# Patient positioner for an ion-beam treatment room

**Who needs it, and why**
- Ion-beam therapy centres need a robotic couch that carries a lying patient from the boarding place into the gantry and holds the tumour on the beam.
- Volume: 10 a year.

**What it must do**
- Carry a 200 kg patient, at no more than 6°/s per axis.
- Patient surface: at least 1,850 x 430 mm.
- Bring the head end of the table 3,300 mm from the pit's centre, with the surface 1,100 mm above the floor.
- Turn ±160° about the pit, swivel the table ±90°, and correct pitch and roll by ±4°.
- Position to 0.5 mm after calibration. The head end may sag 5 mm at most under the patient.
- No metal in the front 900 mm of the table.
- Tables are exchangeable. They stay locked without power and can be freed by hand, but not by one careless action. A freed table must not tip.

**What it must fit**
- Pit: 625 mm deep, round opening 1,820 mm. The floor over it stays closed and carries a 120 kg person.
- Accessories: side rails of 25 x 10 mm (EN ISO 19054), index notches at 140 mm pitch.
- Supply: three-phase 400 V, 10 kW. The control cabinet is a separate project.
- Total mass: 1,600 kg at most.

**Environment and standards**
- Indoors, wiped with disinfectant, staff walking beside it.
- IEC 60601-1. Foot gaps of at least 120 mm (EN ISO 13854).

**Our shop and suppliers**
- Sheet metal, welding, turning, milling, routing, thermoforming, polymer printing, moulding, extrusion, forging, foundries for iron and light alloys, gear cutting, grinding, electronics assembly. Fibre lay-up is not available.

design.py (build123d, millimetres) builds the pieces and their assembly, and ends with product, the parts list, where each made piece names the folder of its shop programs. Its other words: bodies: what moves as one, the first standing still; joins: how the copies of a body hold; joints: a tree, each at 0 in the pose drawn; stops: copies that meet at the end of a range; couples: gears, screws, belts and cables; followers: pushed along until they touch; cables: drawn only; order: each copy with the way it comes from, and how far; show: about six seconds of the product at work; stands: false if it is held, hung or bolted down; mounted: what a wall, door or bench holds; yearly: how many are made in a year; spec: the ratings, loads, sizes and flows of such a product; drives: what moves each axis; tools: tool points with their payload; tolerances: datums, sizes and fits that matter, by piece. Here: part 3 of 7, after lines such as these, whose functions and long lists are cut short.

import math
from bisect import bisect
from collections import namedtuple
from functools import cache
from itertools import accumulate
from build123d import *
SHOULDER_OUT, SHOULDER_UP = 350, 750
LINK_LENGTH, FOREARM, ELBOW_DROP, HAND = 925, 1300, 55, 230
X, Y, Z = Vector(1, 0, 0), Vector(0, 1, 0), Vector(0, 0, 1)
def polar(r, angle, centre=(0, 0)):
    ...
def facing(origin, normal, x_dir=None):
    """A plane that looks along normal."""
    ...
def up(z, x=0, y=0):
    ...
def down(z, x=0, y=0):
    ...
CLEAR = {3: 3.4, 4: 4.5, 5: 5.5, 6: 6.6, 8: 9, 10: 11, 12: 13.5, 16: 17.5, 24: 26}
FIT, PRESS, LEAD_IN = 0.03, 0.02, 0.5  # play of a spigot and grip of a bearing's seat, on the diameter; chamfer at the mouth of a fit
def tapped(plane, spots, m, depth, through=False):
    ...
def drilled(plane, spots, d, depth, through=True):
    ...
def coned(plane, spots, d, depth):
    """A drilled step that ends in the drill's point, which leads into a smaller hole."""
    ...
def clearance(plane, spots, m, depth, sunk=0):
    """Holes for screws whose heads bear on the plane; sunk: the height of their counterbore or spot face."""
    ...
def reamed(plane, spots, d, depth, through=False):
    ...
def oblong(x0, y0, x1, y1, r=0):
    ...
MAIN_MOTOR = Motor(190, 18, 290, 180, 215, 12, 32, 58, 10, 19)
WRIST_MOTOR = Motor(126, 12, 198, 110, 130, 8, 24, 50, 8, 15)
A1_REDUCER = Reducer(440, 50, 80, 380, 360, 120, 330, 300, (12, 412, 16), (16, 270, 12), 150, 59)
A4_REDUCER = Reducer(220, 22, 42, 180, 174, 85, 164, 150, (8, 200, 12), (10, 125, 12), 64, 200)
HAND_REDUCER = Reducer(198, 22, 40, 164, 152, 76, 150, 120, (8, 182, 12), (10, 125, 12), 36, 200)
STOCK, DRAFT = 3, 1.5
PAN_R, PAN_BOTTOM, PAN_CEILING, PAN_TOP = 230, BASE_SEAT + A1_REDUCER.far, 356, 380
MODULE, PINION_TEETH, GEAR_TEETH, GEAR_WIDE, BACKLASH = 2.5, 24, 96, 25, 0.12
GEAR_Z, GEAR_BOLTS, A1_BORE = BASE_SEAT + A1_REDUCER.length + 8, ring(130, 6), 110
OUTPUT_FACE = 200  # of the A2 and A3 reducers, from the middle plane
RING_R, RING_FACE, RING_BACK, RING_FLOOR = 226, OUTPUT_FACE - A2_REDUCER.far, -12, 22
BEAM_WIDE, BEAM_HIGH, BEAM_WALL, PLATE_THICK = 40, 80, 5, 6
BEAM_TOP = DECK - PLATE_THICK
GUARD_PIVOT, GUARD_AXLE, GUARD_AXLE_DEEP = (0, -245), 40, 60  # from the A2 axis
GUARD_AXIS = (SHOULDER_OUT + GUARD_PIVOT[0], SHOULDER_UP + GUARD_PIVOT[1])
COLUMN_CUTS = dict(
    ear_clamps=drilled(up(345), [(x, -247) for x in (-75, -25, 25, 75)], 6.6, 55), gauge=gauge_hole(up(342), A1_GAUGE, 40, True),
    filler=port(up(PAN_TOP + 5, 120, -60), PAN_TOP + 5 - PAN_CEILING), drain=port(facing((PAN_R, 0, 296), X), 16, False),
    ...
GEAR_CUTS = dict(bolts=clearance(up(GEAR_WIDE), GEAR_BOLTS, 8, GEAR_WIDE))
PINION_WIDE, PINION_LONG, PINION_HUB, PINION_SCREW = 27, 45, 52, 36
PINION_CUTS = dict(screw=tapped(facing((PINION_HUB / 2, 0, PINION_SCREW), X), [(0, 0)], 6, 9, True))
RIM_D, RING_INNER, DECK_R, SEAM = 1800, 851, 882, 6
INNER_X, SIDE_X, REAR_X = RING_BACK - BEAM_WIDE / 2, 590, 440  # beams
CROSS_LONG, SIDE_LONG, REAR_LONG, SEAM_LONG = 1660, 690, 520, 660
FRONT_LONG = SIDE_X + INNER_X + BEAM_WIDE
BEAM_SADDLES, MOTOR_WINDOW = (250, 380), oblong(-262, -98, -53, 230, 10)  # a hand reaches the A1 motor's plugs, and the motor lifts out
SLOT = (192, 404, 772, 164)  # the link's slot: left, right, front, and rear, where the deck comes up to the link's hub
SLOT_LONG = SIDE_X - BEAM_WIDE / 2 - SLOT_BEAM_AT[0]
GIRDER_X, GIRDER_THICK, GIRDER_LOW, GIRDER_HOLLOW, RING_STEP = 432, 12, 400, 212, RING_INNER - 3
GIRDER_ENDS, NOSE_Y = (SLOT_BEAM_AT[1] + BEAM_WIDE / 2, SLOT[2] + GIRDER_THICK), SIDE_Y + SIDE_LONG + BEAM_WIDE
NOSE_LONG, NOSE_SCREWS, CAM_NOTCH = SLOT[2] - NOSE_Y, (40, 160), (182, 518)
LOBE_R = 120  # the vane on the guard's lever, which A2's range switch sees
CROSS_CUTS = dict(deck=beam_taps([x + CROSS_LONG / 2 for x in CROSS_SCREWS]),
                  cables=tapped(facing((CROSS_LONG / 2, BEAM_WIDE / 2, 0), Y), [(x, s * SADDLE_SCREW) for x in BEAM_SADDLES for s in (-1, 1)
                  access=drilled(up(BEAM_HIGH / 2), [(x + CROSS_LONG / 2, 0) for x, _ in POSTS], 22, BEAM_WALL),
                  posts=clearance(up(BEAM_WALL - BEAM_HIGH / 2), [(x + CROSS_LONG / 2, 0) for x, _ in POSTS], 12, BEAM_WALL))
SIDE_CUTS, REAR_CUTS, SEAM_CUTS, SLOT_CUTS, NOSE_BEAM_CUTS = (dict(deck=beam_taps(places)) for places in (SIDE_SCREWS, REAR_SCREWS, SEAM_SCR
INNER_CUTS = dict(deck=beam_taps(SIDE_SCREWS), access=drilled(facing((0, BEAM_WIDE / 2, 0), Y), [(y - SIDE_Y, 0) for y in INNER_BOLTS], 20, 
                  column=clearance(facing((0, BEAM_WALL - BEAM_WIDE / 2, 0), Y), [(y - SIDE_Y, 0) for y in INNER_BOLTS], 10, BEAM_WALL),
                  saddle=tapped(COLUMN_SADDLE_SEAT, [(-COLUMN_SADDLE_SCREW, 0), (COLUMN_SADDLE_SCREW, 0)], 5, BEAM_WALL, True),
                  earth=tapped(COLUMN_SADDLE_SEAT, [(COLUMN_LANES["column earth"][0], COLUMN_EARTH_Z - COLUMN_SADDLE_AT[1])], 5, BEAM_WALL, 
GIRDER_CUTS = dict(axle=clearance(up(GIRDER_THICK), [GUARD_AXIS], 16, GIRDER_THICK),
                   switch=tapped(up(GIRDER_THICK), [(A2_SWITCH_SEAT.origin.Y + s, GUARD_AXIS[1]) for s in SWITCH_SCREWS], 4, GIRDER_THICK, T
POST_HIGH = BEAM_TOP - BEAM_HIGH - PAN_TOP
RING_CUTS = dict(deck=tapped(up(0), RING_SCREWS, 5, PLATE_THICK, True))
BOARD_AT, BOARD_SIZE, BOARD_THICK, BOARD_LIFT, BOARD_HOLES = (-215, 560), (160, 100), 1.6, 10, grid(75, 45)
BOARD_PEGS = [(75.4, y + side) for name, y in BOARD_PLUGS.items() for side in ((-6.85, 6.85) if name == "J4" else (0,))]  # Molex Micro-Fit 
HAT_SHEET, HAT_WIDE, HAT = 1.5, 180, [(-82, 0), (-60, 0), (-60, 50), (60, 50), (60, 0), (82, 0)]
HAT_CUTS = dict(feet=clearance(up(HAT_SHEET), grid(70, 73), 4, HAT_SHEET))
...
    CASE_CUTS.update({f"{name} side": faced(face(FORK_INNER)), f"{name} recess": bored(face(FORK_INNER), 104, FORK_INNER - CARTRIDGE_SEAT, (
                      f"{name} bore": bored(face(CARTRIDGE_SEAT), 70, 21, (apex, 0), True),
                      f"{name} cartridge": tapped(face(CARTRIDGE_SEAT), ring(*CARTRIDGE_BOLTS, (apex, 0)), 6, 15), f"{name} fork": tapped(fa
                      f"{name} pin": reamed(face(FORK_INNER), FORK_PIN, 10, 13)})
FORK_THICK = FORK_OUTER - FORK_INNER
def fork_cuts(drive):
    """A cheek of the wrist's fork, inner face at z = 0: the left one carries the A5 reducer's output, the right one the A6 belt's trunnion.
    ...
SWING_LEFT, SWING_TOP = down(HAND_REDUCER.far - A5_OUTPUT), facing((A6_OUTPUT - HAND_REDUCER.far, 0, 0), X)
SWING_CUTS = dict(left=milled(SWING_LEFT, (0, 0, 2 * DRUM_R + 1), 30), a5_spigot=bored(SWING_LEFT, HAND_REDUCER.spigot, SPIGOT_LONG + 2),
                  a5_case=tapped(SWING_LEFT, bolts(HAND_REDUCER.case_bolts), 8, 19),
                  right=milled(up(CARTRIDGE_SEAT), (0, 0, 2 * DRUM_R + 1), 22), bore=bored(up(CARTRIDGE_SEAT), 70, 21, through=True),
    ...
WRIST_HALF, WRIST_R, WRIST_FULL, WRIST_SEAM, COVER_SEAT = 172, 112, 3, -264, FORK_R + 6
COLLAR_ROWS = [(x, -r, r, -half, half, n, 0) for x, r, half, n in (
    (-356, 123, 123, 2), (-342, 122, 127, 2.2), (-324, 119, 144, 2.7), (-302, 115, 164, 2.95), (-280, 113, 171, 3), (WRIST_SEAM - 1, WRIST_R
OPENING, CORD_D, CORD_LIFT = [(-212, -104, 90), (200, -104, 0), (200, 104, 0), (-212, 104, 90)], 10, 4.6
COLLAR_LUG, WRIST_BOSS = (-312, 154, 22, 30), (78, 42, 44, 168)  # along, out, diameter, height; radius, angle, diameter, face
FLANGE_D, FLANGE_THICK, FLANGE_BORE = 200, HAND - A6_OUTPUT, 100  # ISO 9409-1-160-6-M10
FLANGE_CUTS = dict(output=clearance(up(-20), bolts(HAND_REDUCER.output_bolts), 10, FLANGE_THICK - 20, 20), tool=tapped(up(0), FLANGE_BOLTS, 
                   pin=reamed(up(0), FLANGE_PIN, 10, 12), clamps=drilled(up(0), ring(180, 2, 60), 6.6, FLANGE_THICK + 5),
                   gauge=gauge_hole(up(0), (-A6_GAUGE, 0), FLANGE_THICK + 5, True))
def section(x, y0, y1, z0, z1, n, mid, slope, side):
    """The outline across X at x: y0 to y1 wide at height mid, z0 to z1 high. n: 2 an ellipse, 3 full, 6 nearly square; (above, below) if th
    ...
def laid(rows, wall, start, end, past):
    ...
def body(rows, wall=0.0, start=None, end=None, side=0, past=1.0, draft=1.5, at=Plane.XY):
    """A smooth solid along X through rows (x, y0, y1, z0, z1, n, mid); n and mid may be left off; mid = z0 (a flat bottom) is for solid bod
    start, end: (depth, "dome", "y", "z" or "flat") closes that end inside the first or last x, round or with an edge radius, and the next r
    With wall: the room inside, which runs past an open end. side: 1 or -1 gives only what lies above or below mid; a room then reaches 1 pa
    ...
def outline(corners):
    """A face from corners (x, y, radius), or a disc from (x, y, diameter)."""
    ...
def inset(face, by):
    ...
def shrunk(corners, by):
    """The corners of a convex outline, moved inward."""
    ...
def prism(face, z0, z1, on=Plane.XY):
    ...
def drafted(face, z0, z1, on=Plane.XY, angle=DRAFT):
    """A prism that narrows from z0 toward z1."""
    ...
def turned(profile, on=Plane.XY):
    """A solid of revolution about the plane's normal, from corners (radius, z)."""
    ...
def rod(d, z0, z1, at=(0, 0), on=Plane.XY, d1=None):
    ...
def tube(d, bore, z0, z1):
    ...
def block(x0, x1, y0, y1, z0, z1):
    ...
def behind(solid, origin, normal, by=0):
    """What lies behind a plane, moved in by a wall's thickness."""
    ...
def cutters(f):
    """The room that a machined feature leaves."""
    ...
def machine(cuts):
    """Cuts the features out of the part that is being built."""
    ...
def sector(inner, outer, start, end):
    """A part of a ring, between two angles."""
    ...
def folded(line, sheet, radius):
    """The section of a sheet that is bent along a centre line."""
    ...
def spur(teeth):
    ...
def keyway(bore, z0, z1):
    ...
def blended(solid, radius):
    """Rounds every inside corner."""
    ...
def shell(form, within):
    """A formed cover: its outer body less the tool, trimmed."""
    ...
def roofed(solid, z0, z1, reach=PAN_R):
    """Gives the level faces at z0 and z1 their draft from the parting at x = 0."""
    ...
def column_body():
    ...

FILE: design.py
def column_room(below=1, over=12):
    """The gear room under the column, and the way of the cable tube."""
    room = turned([(0, 150), (186, 150), (186, PAN_CEILING, 5), (54, PAN_CEILING), (54, PAN_TOP + 80), (0, PAN_TOP + 80)])
    return roofed(room, PAN_BOTTOM - 8 - below, PAN_TOP + over)


@cache
def column_casting():
    with BuildPart() as column:
        add(column_body())
        add(column_room(), mode=Mode.SUBTRACT)
    return column.part


def make_column():
    with BuildPart() as column:
        add(column_casting())
        machine(COLUMN_CUTS)
    return column.part


def gear_profile(tip=MODULE * (GEAR_TEETH + 2) / 2, stock=0.0):
    bore, seat = A1_BORE / 2, (A1_REDUCER.input + FIT) / 2 - stock
    return [(bore, 0), (seat, 0), (seat, -3.5), (seat + LEAD_IN, -4), (85, -4), (85, 0), (tip, 0), (tip, GEAR_WIDE), (bore, GEAR_WIDE)]


def make_centre_gear():
    with BuildPart() as gear:
        extrude(spur(GEAR_TEETH), GEAR_WIDE, dir=Z)
        Cylinder(90, 3 * GEAR_WIDE, mode=Mode.SUBTRACT)
        add(turned(gear_profile(100)))
        machine(GEAR_CUTS)
    return gear.part


def pinion_profile(stock=0.0):
    tip, bore = MODULE * (PINION_TEETH + 2) / 2, MAIN_MOTOR.shaft / 2 - stock
    return [(bore, 0), (tip, 0), (tip, PINION_WIDE), (PINION_HUB / 2, PINION_WIDE), (PINION_HUB / 2, PINION_LONG), (bore + 1, PINION_LONG), (bore, PINION_LONG - 1)]


def make_pinion():
    with BuildPart() as pinion:
        add(prism(spur(PINION_TEETH), 0, PINION_WIDE))
        add(rod(PINION_HUB, 0, PINION_LONG))
        add(turned([(0, -1), (MAIN_MOTOR.shaft / 2, -1), *pinion_profile()[:-3:-1], (0, PINION_LONG)]), mode=Mode.SUBTRACT)
        add(keyway(MAIN_MOTOR.shaft, -1, PINION_LONG + 1), mode=Mode.SUBTRACT)
        machine(PINION_CUTS)
    return pinion.part


# ---------------------------------------------------------------- deck
POST_PROFILE = [(6.75, 0), (24.5, 0), (25, 0.5), (25, POST_HIGH - 0.5), (24.5, POST_HIGH), (6.75, POST_HIGH)]


def make_deck_post():
    with BuildPart() as post:
        add(turned(POST_PROFILE))
    return post.part


def beam(long, cuts):
    with BuildPart() as part:
        with BuildSketch(Plane.YZ):
            RectangleRounded(BEAM_WIDE, BEAM_HIGH, 1.5 * BEAM_WALL)
            RectangleRounded(BEAM_WIDE - 2 * BEAM_WALL, BEAM_HIGH - 2 * BEAM_WALL, 0.5 * BEAM_WALL, mode=Mode.SUBTRACT)
        extrude(amount=long)
        machine(cuts)
    return part.part


def make_cross_beam():
    return beam(CROSS_LONG, CROSS_CUTS)


def make_inner_beam():
    return beam(SIDE_LONG, INNER_CUTS)


def make_side_beam():
    return beam(SIDE_LONG, SIDE_CUTS)


def make_rear_beam():
    return beam(REAR_LONG, REAR_CUTS)


def make_seam_beam():
    return beam(SEAM_LONG, SEAM_CUTS)


def make_slot_beam():
    return beam(SLOT_LONG, SLOT_CUTS)


def make_front_beam():
    return beam(FRONT_LONG, {})


def make_nose_beam():
    return beam(NOSE_LONG, NOSE_BEAM_CUTS)


def under_ring(end, side):
    """The end of a flat bar, whose top steps down to pass under the deck ring."""
    step, low = math.floor(math.sqrt(RING_STEP ** 2 - side ** 2)), BEAM_TOP - PLATE_THICK
    return [(end, BEAM_TOP - BEAM_HIGH), (end, low), (step, low), (step, BEAM_TOP)]


def make_slot_girder():
    """Its top is hollowed, so that the link cover comes off sideways."""
    (rear, front), y = GIRDER_ENDS, GUARD_AXIS[0]
    with BuildPart() as girder:
        with BuildSketch():
            add(outline([(rear, BEAM_TOP), (rear, GIRDER_LOW + 70, 20), (y - 90, GIRDER_LOW, 100), (y + 90, GIRDER_LOW, 100), *under_ring(front, GIRDER_X + GIRDER_THICK)]))
            with Locations((SHOULDER_OUT, SHOULDER_UP)):
                Circle(GIRDER_HOLLOW, mode=Mode.SUBTRACT)
        extrude(amount=GIRDER_THICK)
        machine(GIRDER_CUTS)
    return girder.part


def make_sill():
    left = INNER_X - BEAM_WIDE / 2
    with BuildPart() as sill:
        extrude(outline([(left, BEAM_TOP), (left, BEAM_TOP - BEAM_HIGH), *under_ring(GIRDER_X, GIRDER_ENDS[1])]), GIRDER_THICK, dir=Z)
    return sill.part


def deck_plate(edge, windows, left):
    """The tread pattern of the bought plate is left off"""
    with BuildPart() as plate:
        with BuildSketch():
            Circle(DECK_R)
            add(outline(edge), mode=Mode.INTERSECT)
            add([outline(w) for w in windows], mode=Mode.SUBTRACT)
        extrude(amount=-PLATE_THICK)
        machine(plate_cuts(left))
    return plate.part


def make_left_deck_plate():
    edge = [(-900, -900), (-SEAM / 2, -900), (-SEAM / 2, -105), (RING_BACK - 6, -105), (RING_BACK - 6, 600, 10), (SLOT[0], 600), (SLOT[0], SLOT[2], 10), (380, SLOT[2]), (380, 900), (-900, 900)]
    return deck_plate(edge, [MOTOR_WINDOW], True)


def make_right_deck_plate():
    notch = [(SLOT[1], CAM_NOTCH[1]), (GIRDER_X, CAM_NOTCH[1], 3), (GIRDER_X, CAM_NOTCH[0], 3), (SLOT[1], CAM_NOTCH[0])]
    edge = [(SEAM / 2, -900), (900, -900), (900, 900), (SLOT[1], 900), *notch, (SLOT[1], SLOT[3], 3), (SLOT[0] + 2, SLOT[3]), (SLOT[0] + 2, -105, 10), (SEAM / 2, -105)]
    return deck_plate(edge, [oblong(425, -20, 515, 118, 10)], False)


def make_deck_seal():
    with BuildPart() as seal:
        Box(SEAM, 770, PLATE_THICK, align=(Align.CENTER, Align.MIN, Align.MAX))
    return seal.part


def quarter_ring(inner, cuts):
    with BuildPart() as part:
        with BuildSketch():
            Circle(RIM_D / 2)
            Circle(inner, mode=Mode.SUBTRACT)
            Rectangle(RIM_D, RIM_D, align=Align.MIN, mode=Mode.INTERSECT)
        extrude(amount=-PLATE_THICK)
        machine(cuts)
    return part.part


def make_deck_ring():
    return quarter_ring(RING_INNER, RING_CUTS)


def make_rim_strip():
    return quarter_ring(DECK_R, {})


def make_resolver_board():
    with BuildPart() as board:
        with BuildSketch():
            Rectangle(*BOARD_SIZE)
            with Locations(BOARD_HOLES):
                Circle(1.6, mode=Mode.SUBTRACT)
            with Locations(BOARD_PEGS):
                Circle(1.5, mode=Mode.SUBTRACT)
        extrude(amount=BOARD_THICK)
    return board.part


HAT_LINE = [(y, z + HAT_SHEET / 2) for y, z in HAT]


def make_board_cover():
    with BuildPart() as hat:
        add(prism(folded(HAT_LINE, HAT_SHEET, HAT_SHEET), -HAT_WIDE / 2, HAT_WIDE / 2, Plane.YZ))
        machine(HAT_CUTS)
    return hat.part


# ---------------------------------------------------------------- pedestal covers; w is how far inside the outer skin a body lies
LEAN = math.tan(math.radians(2))


def ridge(corners, sides, edge, w, crown=None):
    """A side outline drawn across between two leaning walls, its upper edges rounded; crown domes the right wall."""
    solid = prism(inset(outline(corners), w), sides[0] - 5, sides[1] + 5, Plane.YZ)
    solid = behind(solid, (sides[0], 0, 0), (-1, 0, LEAN), w)
    if crown:
        ball = Solid.make_sphere(crown[0] - w, Plane((sides[1] - crown[0], *crown[1:]), x_dir=-X, z_dir=Y))
        solid = (solid & ball).solid()
    else:
        solid = behind(solid, (sides[1], 0, 0), (1, 0, LEAN), w)
    walls = [f for f in solid.faces() if abs(f.normal_at().X) > 0.8]
    return solid.fillet(edge - w, [e for f in walls for e in f.edges() if e.center().Z > -10])


@cache
def ramp(w):
    solid = turned([(0, -SKIRT), (RAMP_R - w + SKIRT * LEAN, -SKIRT), (RAMP_R - w - 300 * LEAN, 300), (0, 300)])
    for origin, normal in (((RAMP_X[0], 0, 0), (-1, 0, LEAN)), ((RAMP_X[1], 0, 0), (1, 0, LEAN)), ((0, SPLIT + 70, 0), (0, 1, LEAN)), ((0, *RAMP_LOW), PANEL_TOP.z_dir)):
        solid = behind(solid, origin, normal, w)
    return solid.fillet(13 - w, [e for e in solid.edges() if e.center().Z > 0 and e.center().Y < SPLIT])


@cache
def spine(w):
    return ridge(SPINE, SPINE_X, 18, w)


@cache
def hump(w):
    half = [(x, r, 50 if k == 1 else 0) for k, (x, r) in enumerate(HUMP)]
    side = inset(outline(half + [(x, -r, e) for x, r, e in half[-2::-1]]), w) & outline(oblong(-500, 0, 100, 500))
    whole = Solid.revolve(side.face(), 360, Axis.X).moved(Pos(0, *HUMP_AXIS) * Rot(-90, 0, 0))
    return behind(whole, (0, 0, -SKIRT), -Z)


@cache
def cheek(w):
    return ridge(CHEEK, (CHEEK_INNER, CHEEK_OUTER), 18, w, CHEEK_CROWN)


def on_deck(solid, w, y0, y1):
    """A length of the pedestal, blended in itself and into a flange."""
    solid = blended((solid & block(-600, 600, y0, y1, -20, 600)).solid(), 8 + w)
    return blended(solid.fuse(block(-600, 700, y0, y1, -30, DECK_WALL - w)), 5 + w)


@cache
def ramp_form(w):
    return on_deck(ramp(w).fuse(spine(w), hump(w)), w, -1000, SPLIT + 30)


@cache
def hump_form(w):
    return on_deck(spine(w).fuse(hump(w), ridge(STEP, STEP_X, 14, w)), w, SPLIT - 10, 1000)


@cache
def cheek_form(w):
    return on_deck(cheek(w), w, -1000, 1000)


def flange_outline(edge):
    return (outline(edge) & outline((0, 0, RIM_D - 2 if edge is CHEEK_EDGE else 2 * DECK_R + 2))).face()


def pedestal_cover(form, edge, cuts):
    with BuildPart() as cover:
        add(form(0).cut(form(DECK_WALL)))
        add(prism(flange_outline(edge), -1, 600), mode=Mode.INTERSECT)
        machine(cuts)
    return cover.part


def make_ramp_cover():
    return pedestal_cover(ramp_form, RAMP_EDGE, RAMP_CUTS)


def make_hump_cover():
    return pedestal_cover(hump_form, HUMP_EDGE, HUMP_CUTS)


def make_spine_cover():
    return pedestal_cover(hump_form, SPINE_EDGE, SPINE_CUTS)


def make_cheek_cover():
    return pedestal_cover(cheek_form, CHEEK_EDGE, CHEEK_CUTS)


def make_slot_panel():
    with BuildPart() as panel:
        add(prism(folded(PANEL, PANEL_SHEET, PANEL_SHEET), *PANEL_X, Plane.YZ))
        machine(PANEL_CUTS)
    return panel.part


def make_panel_rib():
    ends, under = (PANEL[1][0] + 6, PANEL_FRONT - 6), PANEL_UNDER + PANEL_SHEET / 2
    with BuildPart() as rib:
        extrude(outline([(ends[0], 0), (ends[1], 0), *((y, ramp_top(y, under)) for y in ends[::-1])]), RIB_THICK, dir=Z)
    return rib.part


def make_panel_trim():
    with BuildPart() as trim:
        Box(10, 515, GASKET, align=(Align.CENTER, Align.MIN, Align.MIN))
    return trim.part


def make_panel_block():
    with BuildPart() as part:
        Box(*PANEL_BLOCK, align=(Align.CENTER, Align.MIN, Align.MIN))
    return part.part


def make_panel_bar():
    with BuildPart() as bar:
        extrude(outline(oblong(-BAR[0] / 2, 4, BAR[0] / 2, 4 + BAR[1], 3)), BAR[2], dir=Z)
        machine(BAR_CUTS)
    return bar.part


# ---------------------------------------------------------------- link arm
def link_outline(sizes, w=0):
    """Two hubs, a crowned front edge and a waisted rear edge, all arcs that run into each other."""
    r0, r1, shift, crown, waist = sizes
    a, b = Vector(0, 0), Vector(LINK_LENGTH, -shift)
    span, way = (b - a).length, (b - a).normalized()

    def edge(big):
        da, db = abs(big - r0), abs(big - r1)
        along = (da * da - db * db + span * span) / (2 * span)
        centre = a + way * along + Z.cross(way) * math.sqrt(da * da - along * along)
        return [centre + (p - centre).normalized() * abs(big - w) for p in (a, (a + b) / 2, b)]

    front, rear = edge(crown), edge(-waist)
    arcs = [front, (front[2], b + X * (r1 - w), rear[2]), rear[::-1], (rear[0], a - X * (r0 - w), front[0])]
    return Face(Wire([Edge.make_three_point_arc(*points) for points in arcs]))


def link_tub(sizes, rim, floor, edge, w=0, chamfered=False):
    """The outline drawn from its rim to a flat floor, with draft and a rounded edge."""
    floor -= math.copysign(w, floor - rim)
    lean = abs(floor - rim) * math.tan(math.radians(DRAFT))
    solid = Solid.make_loft([link_outline(sizes, k).outer_wire().moved(Pos(0, 0, z)) for k, z in ((w, rim), (w + lean, floor))], True)
    edges = [e for e in solid.edges() if abs(e.center().Z - floor) < 1e-3]
    return solid.chamfer(edge, None, edges) if chamfered else solid.fillet(edge - w, edges)


def elbow_dish(w):
    """The link's outer side falls away toward the elbow, where the hose leaves it."""
    return turned([(0, ELBOW_RIM - w), (165 + w / 3, ELBOW_RIM - w, 30), (280 + 2 * w, LINK_OUTER + 5), (0, LINK_OUTER + 5)], up(0, *ELBOW))

@cache
def link_body():
    with BuildPart() as link:
        add(link_tub(LINK_OUTLINE, LINK_PARTING, LINK_OUTER, 4, chamfered=True))
        add(link_tub(LINK_OUTLINE, LINK_PARTING, OUTPUT_FACE, 4))
        add(rod(372, OUTPUT_FACE + 1, LINK_HUB - STOCK, d1=368))
        add(rod(250, OUTPUT_FACE + 1, LINK_HUB - STOCK, ELBOW, d1=246))
        stop_ear = [(*polar(r, REAR_BOSS + a, ELBOW), e) for r, a, e in ((120, -26, 2), (250, -6.5, 20), (250, 6.5, 20), (120, 26, 2))]
        gauge_lug = [(*polar(r, a, ELBOW), e) for r, a, e in ((135, 8, 3), (162, 15, 6), (162, 35, 6), (135, 42, 3))]
        rim_pad = [(*polar(r, a, ELBOW), e) for r, a, e in ((135, -36, 2), (156, -35, 3), (164, -17, 140), (156, 1, 3), (135, 2, 2))]
        for ear, top in ((stop_ear, 6), (gauge_lug, 20), (rim_pad, 26)):
            add([drafted(outline(ear), LINK_PARTING, z, angle=2) for z in (OUTPUT_FACE, LINK_PARTING + top)])
        add([elbow_dish(0), rod(270, ELBOW_SEAT + STOCK, ELBOW_RIM + 1, ELBOW, d1=272)], mode=Mode.SUBTRACT)
        add(turned([(0, SHOULDER_SEAT + STOCK), (160, SHOULDER_SEAT + STOCK, 8), (164, LINK_OUTER + 1), (0, LINK_OUTER + 1)]), mode=Mode.SUBTRACT)
    return link.part


@cache
def link_room(over=1):
    side = (link_outline(LINK_OUTLINE, LINK_WALL + 2) & outline(oblong(LINK_HOLLOW[0], -300, LINK_HOLLOW[1], 300))).face()
    room = prism(side, OUTPUT_FACE + LINK_WALL + 2, LINK_OUTER - LINK_WALL)
    room = room.fillet(10, room.edges()).cut(rod(368, 0, 400), rod(302, 0, 400, ELBOW), elbow_dish(LINK_WALL), rod(56, 0, 238, STOP_BOSSES[0]))
    return room.fuse(*[rod(110, LINK_OUTER - LINK_WALL - 5, LINK_OUTER + over, p, d1=110 - (LINK_WALL + 5 + over) / 10) for p in LINK_WINDOWS])


@cache
def link_casting():
    with BuildPart() as link:
        add(link_body())
        add(link_room(), mode=Mode.SUBTRACT)
    return link.part


def make_link_arm():
    with BuildPart() as link:
        add(link_casting())
        machine(LINK_CUTS)
    return link.part


def stop_boss_profile():
    r, long, hole, head = (STOP_BOSS[0] - FIT) / 2, STOP_BOSS[1], CLEAR[16] / 2, 13
    return [(hole, -STOP_SUNK), (r - LEAD_IN, -STOP_SUNK), (r, LEAD_IN - STOP_SUNK), (r, long - 1), (r - 1, long), (head, long), (head, STOP_GRIP), (hole, STOP_GRIP)]


def make_stop_boss():
    """Meets a buffer two degrees past each end of A3's range. Its foot is let into the link, and takes the blow off the screw."""
    with BuildPart() as boss:
        add(turned(stop_boss_profile()))
    return boss.part


@cache
def link_cover_form(w):
    return link_tub(LINK_COVER_OUTLINE, COVER_SEAM - SKIRT, COVER_FACE, 16, w)


@cache
def inner_cover_form(w):
    return link_tub(LINK_COVER_OUTLINE, COVER_SEAM + SKIRT, OUTPUT_FACE - WALL, 9, w)


def make_link_cover():
    with BuildPart() as cover:
        add(shell(link_cover_form, block(-300, 1200, -300, 300, COVER_SEAM + 1, 500)))
        machine(LINK_COVER_CUTS)
    return cover.part


def make_inner_link_cover():
    with BuildPart() as cover:
        add(shell(inner_cover_form, block(*INNER_COVER_ENDS, -300, 300, 100, COVER_SEAM - 1)))
        machine(INNER_COVER_CUTS)
    return cover.part


def make_link_lid():
    r = LID_D / 2
    with BuildPart() as lid:
        add(turned([(0, LID_THICK - PRINT_WALL), (r - 38, LID_THICK - PRINT_WALL), (r - 34, 0), (r, 0), (r - 1, LID_THICK, 8), (0, LID_THICK)]))
        machine(LID_CUTS)
    return lid.part


def make_slot_guard():
    between = (GUARD_ARMS[0] + GUARD_ARM + 1, GUARD_ARMS[1] - 1)
    with BuildPart() as guard:
        add(prism(sector(GUARD_R - GUARD_SKIRT, GUARD_R, GUARD_FOOT, GUARD_LIP + 1), *GUARD_SIDES))
        fillet([e for e in guard.edges().filter_by(GeomType.CIRCLE) if e.radius > GUARD_R - 1], 5)
        add(prism(sector(300, GUARD_R - WALL, 0, 90), GUARD_SIDES[0] + WALL, GUARD_SIDES[1] - WALL), mode=Mode.SUBTRACT)
        add(prism(sector(300, GUARD_R - 8, GUARD_LIP - 2, 90), 0, 500), mode=Mode.SUBTRACT)  # room for the roller's screws
        add([block(GUARD_R - WALL - GUARD_RIB, GUARD_R - 1, -3, 3, *between).rotate(Axis.Z, a) for a in GUARD_RIBS])
        add(prism(outline(oblong(-30, -35, 30, 35)), 0, 5, GUARD_PAD_SEAT), mode=Mode.SUBTRACT)
        machine(GUARD_CUTS)
    return guard.part


def make_guard_pad():
    with BuildPart() as pad:
        Box(*GUARD_PAD, align=(Align.CENTER, Align.CENTER, Align.MIN))
    return pad.part


def make_guard_arm():
    heel, rim = GUARD_FOOT + 4, GUARD_R - WALL
    reach = rim - GUARD_SPOKE / 2 - 1
    with BuildPart() as arm:
        with BuildSketch():
            add(sector(rim - GUARD_RIM, rim, heel, GUARD_LIP))
            with Locations(polar(reach / 2, heel)):
                SlotCenterToCenter(reach, GUARD_SPOKE, heel)
            with Locations(GUARD_ROLLER_AT):
                Circle(13)
            Circle(GUARD_EYE / 2)
            Circle(GUARD_HUB[0] / 2 + 0.1, mode=Mode.SUBTRACT)
            add(link_hub(2), mode=Mode.SUBTRACT)
        extrude(amount=GUARD_ARM)
        machine(GUARD_ARM_CUTS)
    return arm.part


def link_hub(gap):
    """The round end of the link cover, as the guard's axle sees it."""
    return outline((0, -GUARD_PIVOT[1], 2 * (LINK_COVER_OUTLINE[0] + gap)))


def make_guard_lever():
    with BuildPart() as lever:
        with BuildSketch():
            add(wrapped([((0, 0), GUARD_EYE / 2), (FOLLOWER_AT, 13), (polar(LOBE_R - 24, LOBE_ARC[0]), 22)], 0))
            add(sector(GUARD_EYE / 4, LOBE_R, LOBE_ARC[0] - 10, LOBE_ARC[1]))
            Circle(GUARD_HUB[0] / 2 + 0.1, mode=Mode.SUBTRACT)
            add(link_hub(0), mode=Mode.SUBTRACT)
        extrude(amount=LEVER_THICK)
        machine(LEVER_CUTS)
    return lever.part


def make_guard_hub():
    d, wall, long = GUARD_HUB
    with BuildPart() as hub:
        add(tube(d, d - 2 * wall, 0, long))
        machine(GUARD_HUB_CUTS)
    return hub.part


def make_guard_axle():
    with BuildPart() as axle:
        add(turned(shaft_profile(GUARD_AXLE, 0, GUARD_AXLE_ENDS[1] - GUARD_AXLE_ENDS[0])))
        machine(GUARD_AXLE_CUTS)
    return axle.part


def cam_outline():
    """The track ends in a round bay for the follower, from which a straight edge leads back to the rim."""
    centre, last, start, edges = (0, 0), CAM_R, CAM_DWELL[0], []
    for r, end in [(CAM_R, CAM_DWELL[1]), *CAM_FALL, (-FOLLOWER[0] / 2 - 2, CAM_FALL[-1][1] - 180)]:
        centre = polar(last - r, start, centre)
        edges.append(Edge.make_three_point_arc(*(polar(r, a, centre) for a in (start, (start + end) / 2, end))))
        last, start = r, end
    return Face(Wire([*edges, Edge.make_line(edges[-1] @ 1, edges[0] @ 0)]))


def cam_plate(edge):
    with BuildPart() as cam:
        extrude(edge, CAM_THICK, dir=Z)
        Cylinder(HARNESS_D / 2, 3 * CAM_THICK, mode=Mode.SUBTRACT)
        machine(CAM_CUTS)
    return cam.part


def make_guard_cam():
    return cam_plate(cam_outline())


def cam_post_profile():
    r, hole, long = CAM_POST / 2, CLEAR[10] / 2, CAM_FACE - LINK_OUTER
    return [(hole, 0), (r - LEAD_IN, 0), (r, LEAD_IN), (r, long - LEAD_IN), (r - LEAD_IN, long), (hole, long)]


def make_cam_post():
    with BuildPart() as post:
        add(turned(cam_post_profile()))
    return post.part


def make_range_vane():
    with BuildPart() as vane:
        extrude(sector(*VANE_R, *VANE_ARC).moved(Pos(*ELBOW)), VANE_THICK, dir=Z)
        fillet(vane.edges().filter_by(Axis.Z), 4)
        machine(VANE_CUTS)
    return vane.part


SPINE_WALL, CHEEK_WALL = Plane((SPINE_X[1], 0, 0), Y, (1, 0, LEAN)), Plane((CHEEK_INNER, 0, 0), Y, (1, 0, -LEAN))


def wall_trim(side, within, windows=()):
    """A strip that closes the gap between a cover's wall and the link."""
    with BuildPart() as trim:
        with BuildSketch():
            add(inset(outline(side), 4))
            add(inset(outline(side), 24), mode=Mode.SUBTRACT)
            add(outline(within), mode=Mode.INTERSECT)
            for window in windows:
                add(outline(window), mode=Mode.SUBTRACT)
        extrude(amount=TRIM_THICK)
    return trim.part


def make_spine_trim():
    return wall_trim(SPINE, oblong(500, 120, 800, 500))


def make_cheek_trim():
    return wall_trim(CHEEK, oblong(330, 50, 800, 500), [(SHOULDER_OUT, HUB_HIGH, 2 * CAM_ROOM)])


# ---------------------------------------------------------------- arm
def along_arm(u, w):
    return facing((u, w, 0), X)


@cache
def arm_body():
    lean = math.tan(math.radians(1))
    with BuildPart() as arm:
        solid = body(ARM_ROWS, draft=3)
        for side in (-1, 1):
            solid = behind(behind(solid, (ARM_FRONT + 2, 0, side * 110), (1, 0, side * lean)), (ARM_REAR - 2, 0, side * 90), (-1, 0, side * lean))
        add(solid)
        add(rod(2 * BOSS_R + 4, BOSS_BOTTOM, BOSS_FACE + STOCK, d1=2 * BOSS_R))
        add(drafted(outline(oblong(-160, -103, 103, 103, 24)), -100, PAD_FACE - STOCK, angle=3), mode=Mode.SUBTRACT)  # the A3 motor's recess
        add(drafted(outline(FOOT_PAD), -101, FOOT_PAD_FACE, angle=3))
        for side in (-1, 1):
            add([rod(SHELL_BOSS_FOOT, side * 50, side * (PANEL_FACE - WALL), p, d1=SHELL_BOSS_END) for p in PANEL_SCREWS])
            add(rod(SHELL_BOSS_FOOT, side * 90, side * FOREARM_SEAT, FOREARM_SCREW, d1=SHELL_BOSS_END))
            add([drafted(outline(oblong(u - 16, 100, u + 16, w + 16, 15)), 0, side * LUG_FACE, angle=3) for u, w in LUGS])
    return arm.part


@cache
def arm_room(over=1):
    """The hollow of the arm housing, and its ways out: to the reducer, the four motors and the forearm."""
    room = body(ARM_ROWS, ARM_WALL, draft=3) & block(ARM_REAR + 13, ARM_FRONT - 38, -400, 400, -200, 200)
    return room.solid().cut(block(-200, 115, -115, 115, -200, PAD_FACE + PAD_THICK)).fuse(
        turned([(0, BOSS_BOTTOM + 10), (119, BOSS_BOTTOM + 10), (119.5, BOSS_FACE + STOCK + over), (0, BOSS_FACE + STOCK + over)]),
        rod(148, PAD_FACE - STOCK - over, BOSS_BOTTOM + 12), rod(100, -60, 6 + over, on=along_arm(ARM_FRONT, AXIS_4)),
        *[rod(WRIST_MOTOR.pilot - 8, -8 - over, 20, on=along_arm(ARM_REAR, w)) for w in MOTOR_LEVELS.values()])


@cache
def arm_casting():
    with BuildPart() as arm:
        add(arm_body())
        add(arm_room(), mode=Mode.SUBTRACT)
    return arm.part


def make_arm_housing():
    with BuildPart() as arm:
        add(arm_casting())
        machine(ARM_CUTS)
    return arm.part


def make_box_bar():
    with BuildPart() as bar:
        add(prism(outline(BOX_BAR), BOX_FACE, -LUG_FACE))
        machine(BOX_BAR_CUTS)
    return bar.part


def make_motor_plate():
    wide, high, thick = MOTOR_PLATE
    with BuildPart() as plate:
        Box(wide, high, thick, align=(Align.CENTER, Align.CENTER, Align.MIN))
        machine(MOTOR_PLATE_CUTS)
    return plate.part


def extension_profile():
    """The waist leaves 16 beside the axes of the flange's screws and 95 over their heads, for a torque wrench with its bit."""
    r, waist, bore, seat = EXTENSION_D / 2, EXTENSION_WAIST / 2, EXTENSION_BORE / 2, A4_REDUCER.spigot / 2
    return [(bore, 0), (r - 1, 0), (r, 1), (r, EXTENSION_FLANGE), (waist, EXTENSION_FLANGE), (waist, 90), (r, 168),
            (r, EXTENSION - 1), (r - 1, EXTENSION), (seat + LEAD_IN, EXTENSION), (seat, EXTENSION - LEAD_IN), (seat, EXTENSION - 16), (seat - 1, EXTENSION - 17), (seat - 1, 157), (bore, 100)]


def make_forearm_extension():
    with BuildPart() as part:
        add(turned(extension_profile()))
        machine(EXTENSION_CUTS)
    return part.part


def stop_outlines(end):
    """A stop block's web, and the bar on it that carries the buffer."""
    side, (half, thick) = 1 if end == "front" else -1, STOP_FOOT
    low, high = STOP_SEATS[end][::side]
    on_flat = lambda angle, out, along: polar(along, angle + 90 * side, polar(STOP_FLAT + out, angle))
    bar = [(side * (STOP_REACH[end] - 20), STOP_FACE, 0), (side * (STOP_REACH[end] + 24), STOP_FACE, 4), *[(*p, 6) for p in STOP_TIP[end]]]
    web = [(*on_flat(low, 0, -half), 0), (*on_flat(low, thick, -half), 3), (side * (STOP_FLAT + thick), STOP_FACE, 12), *bar[1:],
           (*on_flat(high, thick, 2), 12), (*on_flat(high, thick, half), 3), (*on_flat(high, 0, half), 0), (*polar(STOP_FLAT / math.cos(math.radians(high - low) / 2), STOP_ANGLE[end]), 12)]
    return web, bar


def stop_block(end):
    web, bar = stop_outlines(end)
    with BuildPart() as stop:
        add(prism(outline(web), *STOP_Z[:2]))
        add(prism(outline(bar), *STOP_Z[1:]))
        machine(stop_cuts(end))
    return stop.part


def make_rear_stop_block():
    return stop_block("rear")


def make_front_stop_block():
    return stop_block("front")


def panel_plane(tilt=0):
    return Plane((HOOD_SEAM, 0, PANEL_FACE), X.rotate(Axis.Y, -tilt), Z.rotate(Axis.Y, -tilt))


def raised_panel(corners, w, tilt=0):
    """A flat field on a cover's side, with sloping rounded edges."""
    plane = panel_plane(tilt)
    field, slope = [(u - HOOD_SEAM, v, r) for u, v, r in corners], math.radians(20)
    solid = Solid.make_loft([outline(shrunk(field, w / math.cos(slope) + z * math.tan(slope) + 3)).outer_wire().moved(Pos(0, 0, z)) for z in (-35, -w)], True)
    return plane * solid.fillet(11 - w, [e for e in solid.edges() if e.center().Z > -w - 1])


@cache
def shell_form(w):
    return body([(*r[:6], -8) for r in SHELL_ROWS], w, side=1, past=-1, draft=2).fuse(raised_panel(SHELL_PANEL, w))


@cache
def shell_blank():
    return shell(shell_form, block(*SHELL_ENDS, -400, 400, SHELL_GAP, 200))


def make_right_arm_shell():
    with BuildPart() as cover:
        add(shell_blank())
        machine(shell_cuts(1))
    return cover.part


def make_left_arm_shell():
    with BuildPart() as cover:
        add(shell_blank().mirror(Plane.XY))
        machine(shell_cuts(-1))
    return cover.part


def seam_outline():
    """The strip lies on the forearm's top edge, from the elbow cover to the wrist."""
    top = [Vector(r[0], r[2]) for r in laid(SHELL_ROWS, 0, None, None, 0) if 335 < r[0] < 600]
    edges = []
    for lift in (-1.7, 6):
        line = [p + Y * lift for p in top]
        edges += [Edge.make_spline(line), Edge.make_line(line[-1], (SHELL_ENDS[1], line[-1].Y))]
    return Face(Wire([*edges, Edge.make_line(edges[0] @ 0, edges[2] @ 0), Edge.make_line(edges[1] @ 1, edges[3] @ 1)]))


def make_forearm_seal():
    with BuildPart() as seal:
        add(prism(seam_outline(), -5, 5))
    return seal.part


@cache
def hood_form(w):
    panel = raised_panel(HOOD_PANEL, w, HOOD_SLOPE)
    rear = HOOD_ROWS[0][0] + 1 + w
    solid = behind(body(HOOD_ROWS, w, past=0, draft=0), (rear, 0, 0), -X)
    return solid.fillet(12 - w, [e for e in solid.edges() if e.center().X < rear + 1]).fuse(panel, panel.mirror(Plane.XY))


@cache
def rivet_cuts():
    """Holes square to the hood's skin, round the panel on either side."""
    hits = [max(hood_form(0).find_intersection_points(Axis((*p, 0), Z * side)), key=lambda hit: side * hit[0].Z) for side in (1, -1) for p in HOOD_RIVETS]
    return {f"rivet {k + 1}": drilled(Plane(point, z_dir=normal), [(0, 0)], 5, WALL + 1) for k, (point, normal) in enumerate(hits)}


def make_elbow_trim():
    with BuildPart() as trim:
        extrude(sector(BOSS_R + 3, BOSS_R + 13, 200, A3_SWITCH_AT - 6), 3, dir=Z)
    return trim.part


def make_motor_hood():
    with BuildPart() as hood:
        add(shell(hood_form, block(-500, HOOD_SEAM, -400, 400, -200, 200)))
        machine(HOOD_CUTS | rivet_cuts())
    return hood.part


def hood_facing(low, high):
    """The facings frame a round dish about the elbow."""
    with BuildPart() as facing_plate:
        with BuildSketch():
            add(inset(outline(HOOD_PANEL), 7))
            add(outline(DISH), mode=Mode.SUBTRACT)
            add(outline(oblong(-400, low, HOOD_SEAM - 1, high)), mode=Mode.INTERSECT)
        extrude(amount=FACING_THICK)
    return facing_plate.part


def make_upper_hood_facing():
    return hood_facing(FACING_SEAM + 1, 200)


def make_lower_hood_facing():
    return hood_facing(-400, FACING_SEAM - 1)


def over_shells(gap):
    return body([(r[0], r[1] - gap, r[2] + gap, r[3] - gap, r[4] + gap, *r[5:]) for r in SHELL_ROWS[:6]], draft=0)


def make_elbow_cover():
    """Lies turned, so that it fits the printer's room."""
    ends = dict(start=(135, "z"), end=(6, "flat"), draft=0)
    right, (u, w) = ELBOW_ROWS[0][4], HOSE_AT
    solid = (body(ELBOW_ROWS, **ends).cut(body(ELBOW_ROWS, PRINT_WALL, **ends)) & block(-200, 400, ELBOW_LOW, 400, -200, 200)).solid()
    solid = solid.cut(block(-200, 400, ELBOW_LOW - 1, 400, ELBOW_SEAM - 1, ELBOW_SEAM + 1).cut(body(ELBOW_ROWS, 1, **ends)))
    solid = solid.fuse(*[rod(20, LUG_FACE, right - 2.5, p) for p in LUGS], (over_shells(1 + PRINT_WALL) & block(*ELBOW_SKIRT)).solid())
    solid = solid.cut(over_shells(1))
    solid = solid.cut(rod(2 * BOSS_R + 10, BOSS_BOTTOM - 8, 200), rod(2 * CAP_R[0] + 4, -200, -80), prism(outline(oblong(u - HOSE_NOTCH, 60, u + HOSE_NOTCH, w + 41, HOSE_NOTCH - 1)), 40, 100))
    solid = solid.cut(rod(WRIST_HOSE_D + 12, -10, 130, on=Plane((200, 120, -98), z_dir=(75, -75, -45))))
    solid = solid.cut(*cutters(clearance(up(LUG_FACE + 8), LUGS, 6, 8, 90)))
    with BuildPart() as cover:
        add(max(solid.solids(), key=lambda s: s.volume).rotate(Axis.Z, -ELBOW_TURN))
    return cover.part


def make_motor_cap():
    (wide, narrow), t = CAP_R, PRINT_WALL
    with BuildPart() as cap:
        add(turned([(wide, CAP_RIM), (narrow, CAP_END - 14, 60), (0, CAP_END - 14), (0, CAP_END - 14 + t), (narrow - t, CAP_END - 14 + t, 60 - t), (wide - t, CAP_RIM)]))
        add([rod(22, CAP_END - 12, CAP_END, p) for p in CAP_SCREWS])
        add(block(-45, 45, 100, 200, CAP_RIM - 42, CAP_RIM + 1), mode=Mode.SUBTRACT)  # cable notch
        add([prism(outline(oblong(15, z, 110, z + 7, 3)), 60, 200, Plane.XZ) for z in range(-230, -150, 20)], mode=Mode.SUBTRACT)  # vents
        machine(CAP_CUTS)
    return cap.part


# ---------------------------------------------------------------- wrist drive
def pulley_teeth():
    r = PULLEY_D / 2
    flank_ends = [(r, GROOVE_FLOOR / 2 + GROOVE_DEEP * math.tan(math.radians(GROOVE_FLANK))), (r - GROOVE_DEEP, GROOVE_FLOOR / 2)]
    return [polar(radius, 360 * (k + 0.5) / PULLEY_TEETH + side * math.degrees(math.asin(half / radius))) for k in range(PULLEY_TEETH) for side in (-1, 1) for radius, half in flank_ends[::-side]]


def pulley_profile(bore):
    r, seat, near, far = bore / 2, GUIDE_BORE / 2 + 0.04, PULLEY_HUB, PULLEY_HUB + PULLEY_WIDE
    end = far + GUIDE_THICK
    return [(r + LEAD_IN, 0), (r + 3.5, 0), (r + 3.5, 2), (r + 7, 2), (r + 7, near - GUIDE_THICK), (seat, near - GUIDE_THICK), (seat, near), (PULLEY_D / 2, near), (PULLEY_D / 2, far),
            (seat, far), (seat, end), (r + LEAD_IN, end), (r, end - LEAD_IN), (r, LEAD_IN)]


def pulley_cuts(bore):
    return dict(screw=tapped(facing((PULLEY_D / 2, 0, PULLEY_SCREW), X), [(0, 0)], 6, (PULLEY_D - bore) / 2 + 0.5, True))


def pulley(bore):
    with BuildPart() as wheel:
        extrude(outline(pulley_teeth()), PULLEY_HUB + PULLEY_WIDE + GUIDE_THICK, dir=Z)
        add(turned([(r + 1 if r == PULLEY_D / 2 else r, z) for r, z in pulley_profile(bore)]), mode=Mode.INTERSECT)
        add(keyway(bore, -1, 40), mode=Mode.SUBTRACT)
        machine(pulley_cuts(bore))
    return wheel.part


def make_motor_pulley():
    return pulley(WRIST_MOTOR.shaft)


def make_a4_pulley():
    return pulley(OUTER_TUBE[0])


def make_a5_pulley():
    return pulley(MIDDLE_TUBE[0])


def make_wrist_pulley():
    return pulley(INNER_SHAFT[0])


def make_belt_guide():
    with BuildPart() as guide:
        add(tube(GUIDE_D, GUIDE_BORE, 0, GUIDE_THICK))
    return guide.part


def shaft_profile(d, bore, long):
    """Ground, with a lead-in at both ends."""
    r, lead = d / 2, 1.5
    return [(bore / 2, 0), (r - 0.4, 0), (r, lead), (r, long - lead), (r - 0.4, long), (bore / 2, long)]


def drive_tube(d, wall, start, end, cuts, seats=()):
    with BuildPart() as part:
        add(turned(shaft_profile(d - TUBE_PLAY, d - 2 * wall, end - start) if wall else shaft_profile(d, 0, end - start)))
        for seat in seats:
            add(seat, mode=Mode.SUBTRACT)
        machine(cuts)
    return part.part


def make_a4_drive_tube():
    (seat, deep), long = OUTER_NEEDLES, OUTER_TUBE[3] - OUTER_TUBE[2]
    shoulder = long - NEEDLE_DEEP
    return drive_tube(*OUTER_TUBE, OUTER_TUBE_CUTS, [*(rod(seat - PRESS, z, z + deep) for z in (0, shoulder)), rod(NEEDLE_WAY, shoulder + deep, long)])


MIDDLE_LONG = MIDDLE_TUBE[3] - MIDDLE_TUBE[2]
MIDDLE_SEATS = [(INNER_NEEDLES[0] - PRESS, 0, INNER_NEEDLES[1]), (TUBE_SEAL[0] - PRESS, MIDDLE_LONG - TUBE_SEAL[2], MIDDLE_LONG)]
MIDDLE_BORES = [f for end, (d, z0, z1) in zip((down(0), up(MIDDLE_LONG)), MIDDLE_SEATS)
                for f in (coned(end, [(0, 0)], round(d - 1), z1 - z0), coned(end, [(0, 0)], BUSH_WAY, BUSH_DEEP - SHAFT_BUSH[1]), reamed(end, [(0, 0)], SHAFT_BUSH[0], BUSH_DEEP))]


def make_a5_drive_tube():
    run_outs = [coned(f.plane, f.spots, f.d - 0.5, f.depth + 0.6) for f in MIDDLE_BORES if f.kind == "ream"]
    return drive_tube(*MIDDLE_TUBE, MIDDLE_TUBE_CUTS, [*(rod(*seat) for seat in MIDDLE_SEATS), *(room for f in MIDDLE_BORES + run_outs for room in cutters(f))])

def make_a6_drive_shaft():
    return drive_tube(*INNER_SHAFT, INNER_SHAFT_CUTS)


GEAR_SPACER = APEX["A5"] - MITRE_BACK - (CASE_REAR + 17)
GEAR_SPACER_PROFILE = [(15.6, 0), (18.5, 0), (19, 0.5), (19, GEAR_SPACER - 0.5), (18.5, GEAR_SPACER), (15.6, GEAR_SPACER), (15.1, GEAR_SPACER - 0.5), (15.1, 0.5)]


def make_gear_spacer():
    """Leads the A5 driver's thrust into the tube's front bearing, whose outer ring is shut in by the A4 reducer's spigot."""
    with BuildPart() as spacer_ring:
        add(turned(GEAR_SPACER_PROFILE))
    return spacer_ring.part


def nose_profile():
    spigot, seat, lip, flange, back = (70 - FIT) / 2, (42 - PRESS) / 2, NOSE_BORE / 2, NOSE_FLANGE[0] / 2, MITRE_BACK
    return [(seat + LEAD_IN, back), (spigot - 1, back), (spigot, back + 1), (spigot, NOSE_SEAT), (flange, NOSE_SEAT), (flange, NOSE_END), (lip + LEAD_IN, NOSE_END), (lip, NOSE_END - LEAD_IN),
            (lip, back + 13), (lip + 1, back + 12), (seat, back + 12), (seat, back + LEAD_IN)]


NOSE_OUTLINE = oblong(-60, -NOSE_FLANGE[1] / 2, 60, NOSE_FLANGE[1] / 2)  # flats let the swing body pass


def make_nose_cartridge():
    with BuildPart() as cartridge:
        add(turned(nose_profile()))
        add(prism(outline(NOSE_OUTLINE), 0, 100), mode=Mode.INTERSECT)
        machine(NOSE_CUTS)
    return cartridge.part


def adapter_profile():
    """The A5 tube's rear bearing floats in its seat: the aluminium forearm grows more than the steel tube."""
    r, pilot, long, seat = ADAPTER_D / 2, WRIST_MOTOR.pilot / 2, ADAPTER_LONG, (55 + FIT) / 2
    return [(28, -3), (pilot - LEAD_IN, -3), (pilot - FIT / 2, -2.5), (pilot - FIT / 2, 0), (r - 1, 0), (r, 1), (r, long - 1), (r - 1, long), (pilot + LEAD_IN, long), (pilot, long - LEAD_IN),
            (pilot, long - 4), (45, long - 4), (45, 16), (25.5, 16), (25.5, 10.5), (seat, 10.5), (seat, -2.5)]


def make_motor_adapter():
    with BuildPart() as adapter:
        add(turned(adapter_profile()))
        machine(ADAPTER_CUTS)
    return adapter.part


def coupling_profile():
    (d, long, deep), big, small = COUPLING, WRIST_MOTOR.shaft / 2, INNER_SHAFT[0] / 2
    return [(big + LEAD_IN, 0), (d / 2 - 1, 0), (d / 2, 1), (d / 2, long - 1), (d / 2 - 1, long), (small + 1, long), (small, long - 1), (small, deep), (big, deep), (big, LEAD_IN)]


def make_coupling():
    with BuildPart() as sleeve:
        add(turned(coupling_profile()))
        add(keyway(WRIST_MOTOR.shaft, -1, COUPLING[1] + 1).rotate(Axis.Z, 180), mode=Mode.SUBTRACT)
        add(keyway(INNER_SHAFT[0], -1, COUPLING[1] + 1), mode=Mode.SUBTRACT)
        machine(COUPLING_CUTS)
    return sleeve.part


@cache
def case_body():
    nose = APEX["A6"] + CASE_R
    side = outline([(CASE_REAR - 5, -CASE_R, 6), (nose, -CASE_R, CASE_R), (nose, CASE_R, CASE_R), (CASE_REAR - 5, CASE_R, 6)])
    with BuildPart() as case:
        add([drafted(side, 0, s * (FORK_INNER + STOCK)) for s in (-1, 1)])
    return case.part


def case_room(over=1):
    room = prism(outline([(CASE_REAR + CASE_WALL, -56, 0), (APEX["A6"] + 56, -56, 56), (APEX["A6"] + 56, 56, 56), (CASE_REAR + CASE_WALL, 56, 0)]), -60, 60)
    room = room.fillet(5, [e for e in room.edges() if abs(e.center().Z) > 59 or e.center().X < CASE_REAR + CASE_WALL + 1])
    return room.fuse(rod(62, -180, APEX["A6"] + CASE_R + over, on=along_arm(0, 0)),
                     rod(64, 0, FORK_INNER + STOCK + over, (APEX["A6"], 0), d1=59), rod(64, 0, -FORK_INNER - STOCK - over, (APEX["A5"], 0), d1=59))


@cache
def case_casting():
    with BuildPart() as case:
        add(case_body())
        add(case_room(), mode=Mode.SUBTRACT)
    return case.part


def make_wrist_housing():
    with BuildPart() as case:
        add(case_casting())
        machine(CASE_CUTS)
    return case.part


FORK = [(FORK_REAR, -FORK_R, 30), (FORK_R, -FORK_R, FORK_R), (FORK_R, FORK_R, FORK_R), (FORK_REAR, FORK_R, 30)]


def fork_cheek(drive):
    with BuildPart() as part:
        extrude(outline(FORK), FORK_THICK, dir=Z)
        machine(fork_cuts(drive))
    return part.part


def make_left_fork_cheek():
    return fork_cheek("A5")


def make_right_fork_cheek():
    return fork_cheek("A6")


def cartridge_profile():
    back, seat, end = MITRE_BACK, CARTRIDGE_SEAT, CARTRIDGE_END
    spigot, bore, journal, seal = (70 - FIT) / 2, (42 - PRESS) / 2, (60 + PRESS) / 2, SHAFT_SEAL[0] / 2
    seal_seat = [(18, SEAL_SHOULDER + 4), (seal - 2, SEAL_SHOULDER + 4), (seal - 2, SEAL_SHOULDER), (seal, SEAL_SHOULDER), (seal, back + 15), (seal + LEAD_IN, back + 14), (18, back + 14)]
    return [(21.5, back), (spigot - 1, back), (spigot, back + 1), (spigot, seat), (50, seat), (50, seat + 12), (34, seat + 12), (34, FORK_INNER), (journal, FORK_INNER), (journal, end - 1), (29, end),
            (21.5, end), (bore, end - 0.5), (bore, end - 12), (18, end - 12), *seal_seat, (18, back + 12), (bore, back + 12), (bore, back + 0.5)]


def make_bearing_cartridge():
    with BuildPart() as cartridge:
        add(turned(cartridge_profile()))
        machine(CARTRIDGE_CUTS)
    return cartridge.part


SHAFT_END = SHAFT_FROM + SHAFT_LONG
SHAFT_PROFILE = [(0, SHAFT_FROM), (9, SHAFT_FROM), (10, SHAFT_FROM + 1), (10, SHAFT_END - 1), (9, SHAFT_END), (0, SHAFT_END)]


def make_wrist_shaft():
    with BuildPart() as shaft:
        add(turned(SHAFT_PROFILE))
        machine(SHAFT_CUTS)
    return shaft.part


@cache
def swing_body():
    top = SWING_TOP.origin.X + STOCK
    with BuildPart() as swing:
        add(rod(2 * DRUM_R, 0, CARTRIDGE_SEAT + STOCK, d1=2 * DRUM_R - 4))
        add(rod(2 * DRUM_R, 0, SWING_LEFT.origin.Z - STOCK, d1=2 * DRUM_R - 4))
        neck = turned([(0, 20), (62, 22), (NECK_R, 104, 20), (NECK_R, top + 5), (0, top + 5)], along_arm(0, 0))
        add(behind(behind(neck, (top + 1, 0, 0), (1, 0, 0.02)), (top + 1, 0, 0), (1, 0, -0.02)))
    return swing.part


def swing_room(over=1):
    left, right, top = SWING_LEFT.origin.Z - STOCK, CARTRIDGE_SEAT + STOCK, SWING_TOP.origin.X + STOCK + 1 + over
    drum = turned([(0, left - 25 - over), (76, left - 25 - over), (78.5, left), (78.5, 60, 6), (32, 60), (30, right + over), (0, right + over)])
    neck = turned([(0, 60), (45, 60), (45, 88), (72, 108), (78.5, 108, 3), (78.5, top + 5), (0, top + 5)], along_arm(0, 0))
    return drum.fuse(behind(behind(neck, (top, 0, 0), (1, 0, 0.02)), (top, 0, 0), (1, 0, -0.02)))


@cache
def swing_casting():
    with BuildPart() as swing:
        add(swing_body())
        add(swing_room(), mode=Mode.SUBTRACT)
    return swing.part


def make_swing_body():
    with BuildPart() as swing:
        add(swing_casting())
        machine(SWING_CUTS)
    return swing.part


def cover_holes(places):
    return clearance(facing((0, COVER_SEAT, 0), Y), [(x, s * (FORK_INNER + FORK_THICK / 2)) for x in places for s in (1, -1)], 5, COVER_SEAT - FORK_R, 25)._replace(head=11)


def upper_half(form, places, windows=(), lugs=()):
    """The half of a cover that lies over the fork, on a boss at each screw."""
    holes = cover_holes(places)
    with BuildPart() as cover:
        add([form(0), *lugs])
        add(form(PRINT_WALL), mode=Mode.SUBTRACT)
        add([rod(16, FORK_R - COVER_SEAT, 30, p, holes.plane) & form(1) for p in holes.spots])
        add(block(-400, 200, SHELL_GAP, 200, -200, 200), mode=Mode.INTERSECT)
        for window in windows:
            add(prism(outline(window), -200, 200, Plane.XZ), mode=Mode.SUBTRACT)
        machine(dict(screws=holes))
    return cover.part


@cache
def wrist_form(w):
    side = Face(section(0, w - WRIST_R, WRIST_R - w, w - WRIST_HALF, WRIST_HALF - w, WRIST_FULL, 0, 0, 0))
    nose = Solid.revolve((side & block(-1, 1, 0, 200, -200, 200)).face(), -180, Axis.Z)
    return Solid.extrude(side, X * (WRIST_SEAM - w)).fuse(nose)


@cache
def collar_form(w):
    return body(COLLAR_ROWS, w, draft=0)


def make_wrist_cover():
    return upper_half(wrist_form, COVER_SCREWS, [OPENING])


def make_wrist_collar():
    x, z, d, high = COLLAR_LUG
    return upper_half(collar_form, COLLAR_SCREWS, lugs=[turned([(0, -1), (d / 2, -1), (d / 2, high, 5), (0, high)], facing((x, 0, s * z), Y)) for s in (1, -1)])


def make_wrist_boss():
    r, _, d, face = WRIST_BOSS
    with BuildPart() as boss:
        add(turned([(0, 80), (d / 2, 80), (d / 2, face, 5), (0, face)], up(0, r)))
        add(wrist_form(0), mode=Mode.SUBTRACT)
    return boss.part


# ---------------------------------------------------------------- flange, coupler and table
def flange_profile():
    r, bore, seat, back = FLANGE_D / 2, FLANGE_BORE / 2, (HAND_REDUCER.output + FIT) / 2, -FLANGE_THICK
    return [(30, back), (seat, back), (seat, back - 4.5), (seat + LEAD_IN, back - 5), (r - 1, back - 5), (r, back - 4), (r, -1), (r - 1, 0), (bore + LEAD_IN, 0), (bore, -LEAD_IN), (bore, -8), (30, -8)]


def make_tool_flange():
    with BuildPart() as flange:
        add(turned(flange_profile()))
        machine(FLANGE_CUTS)
    return flange.part
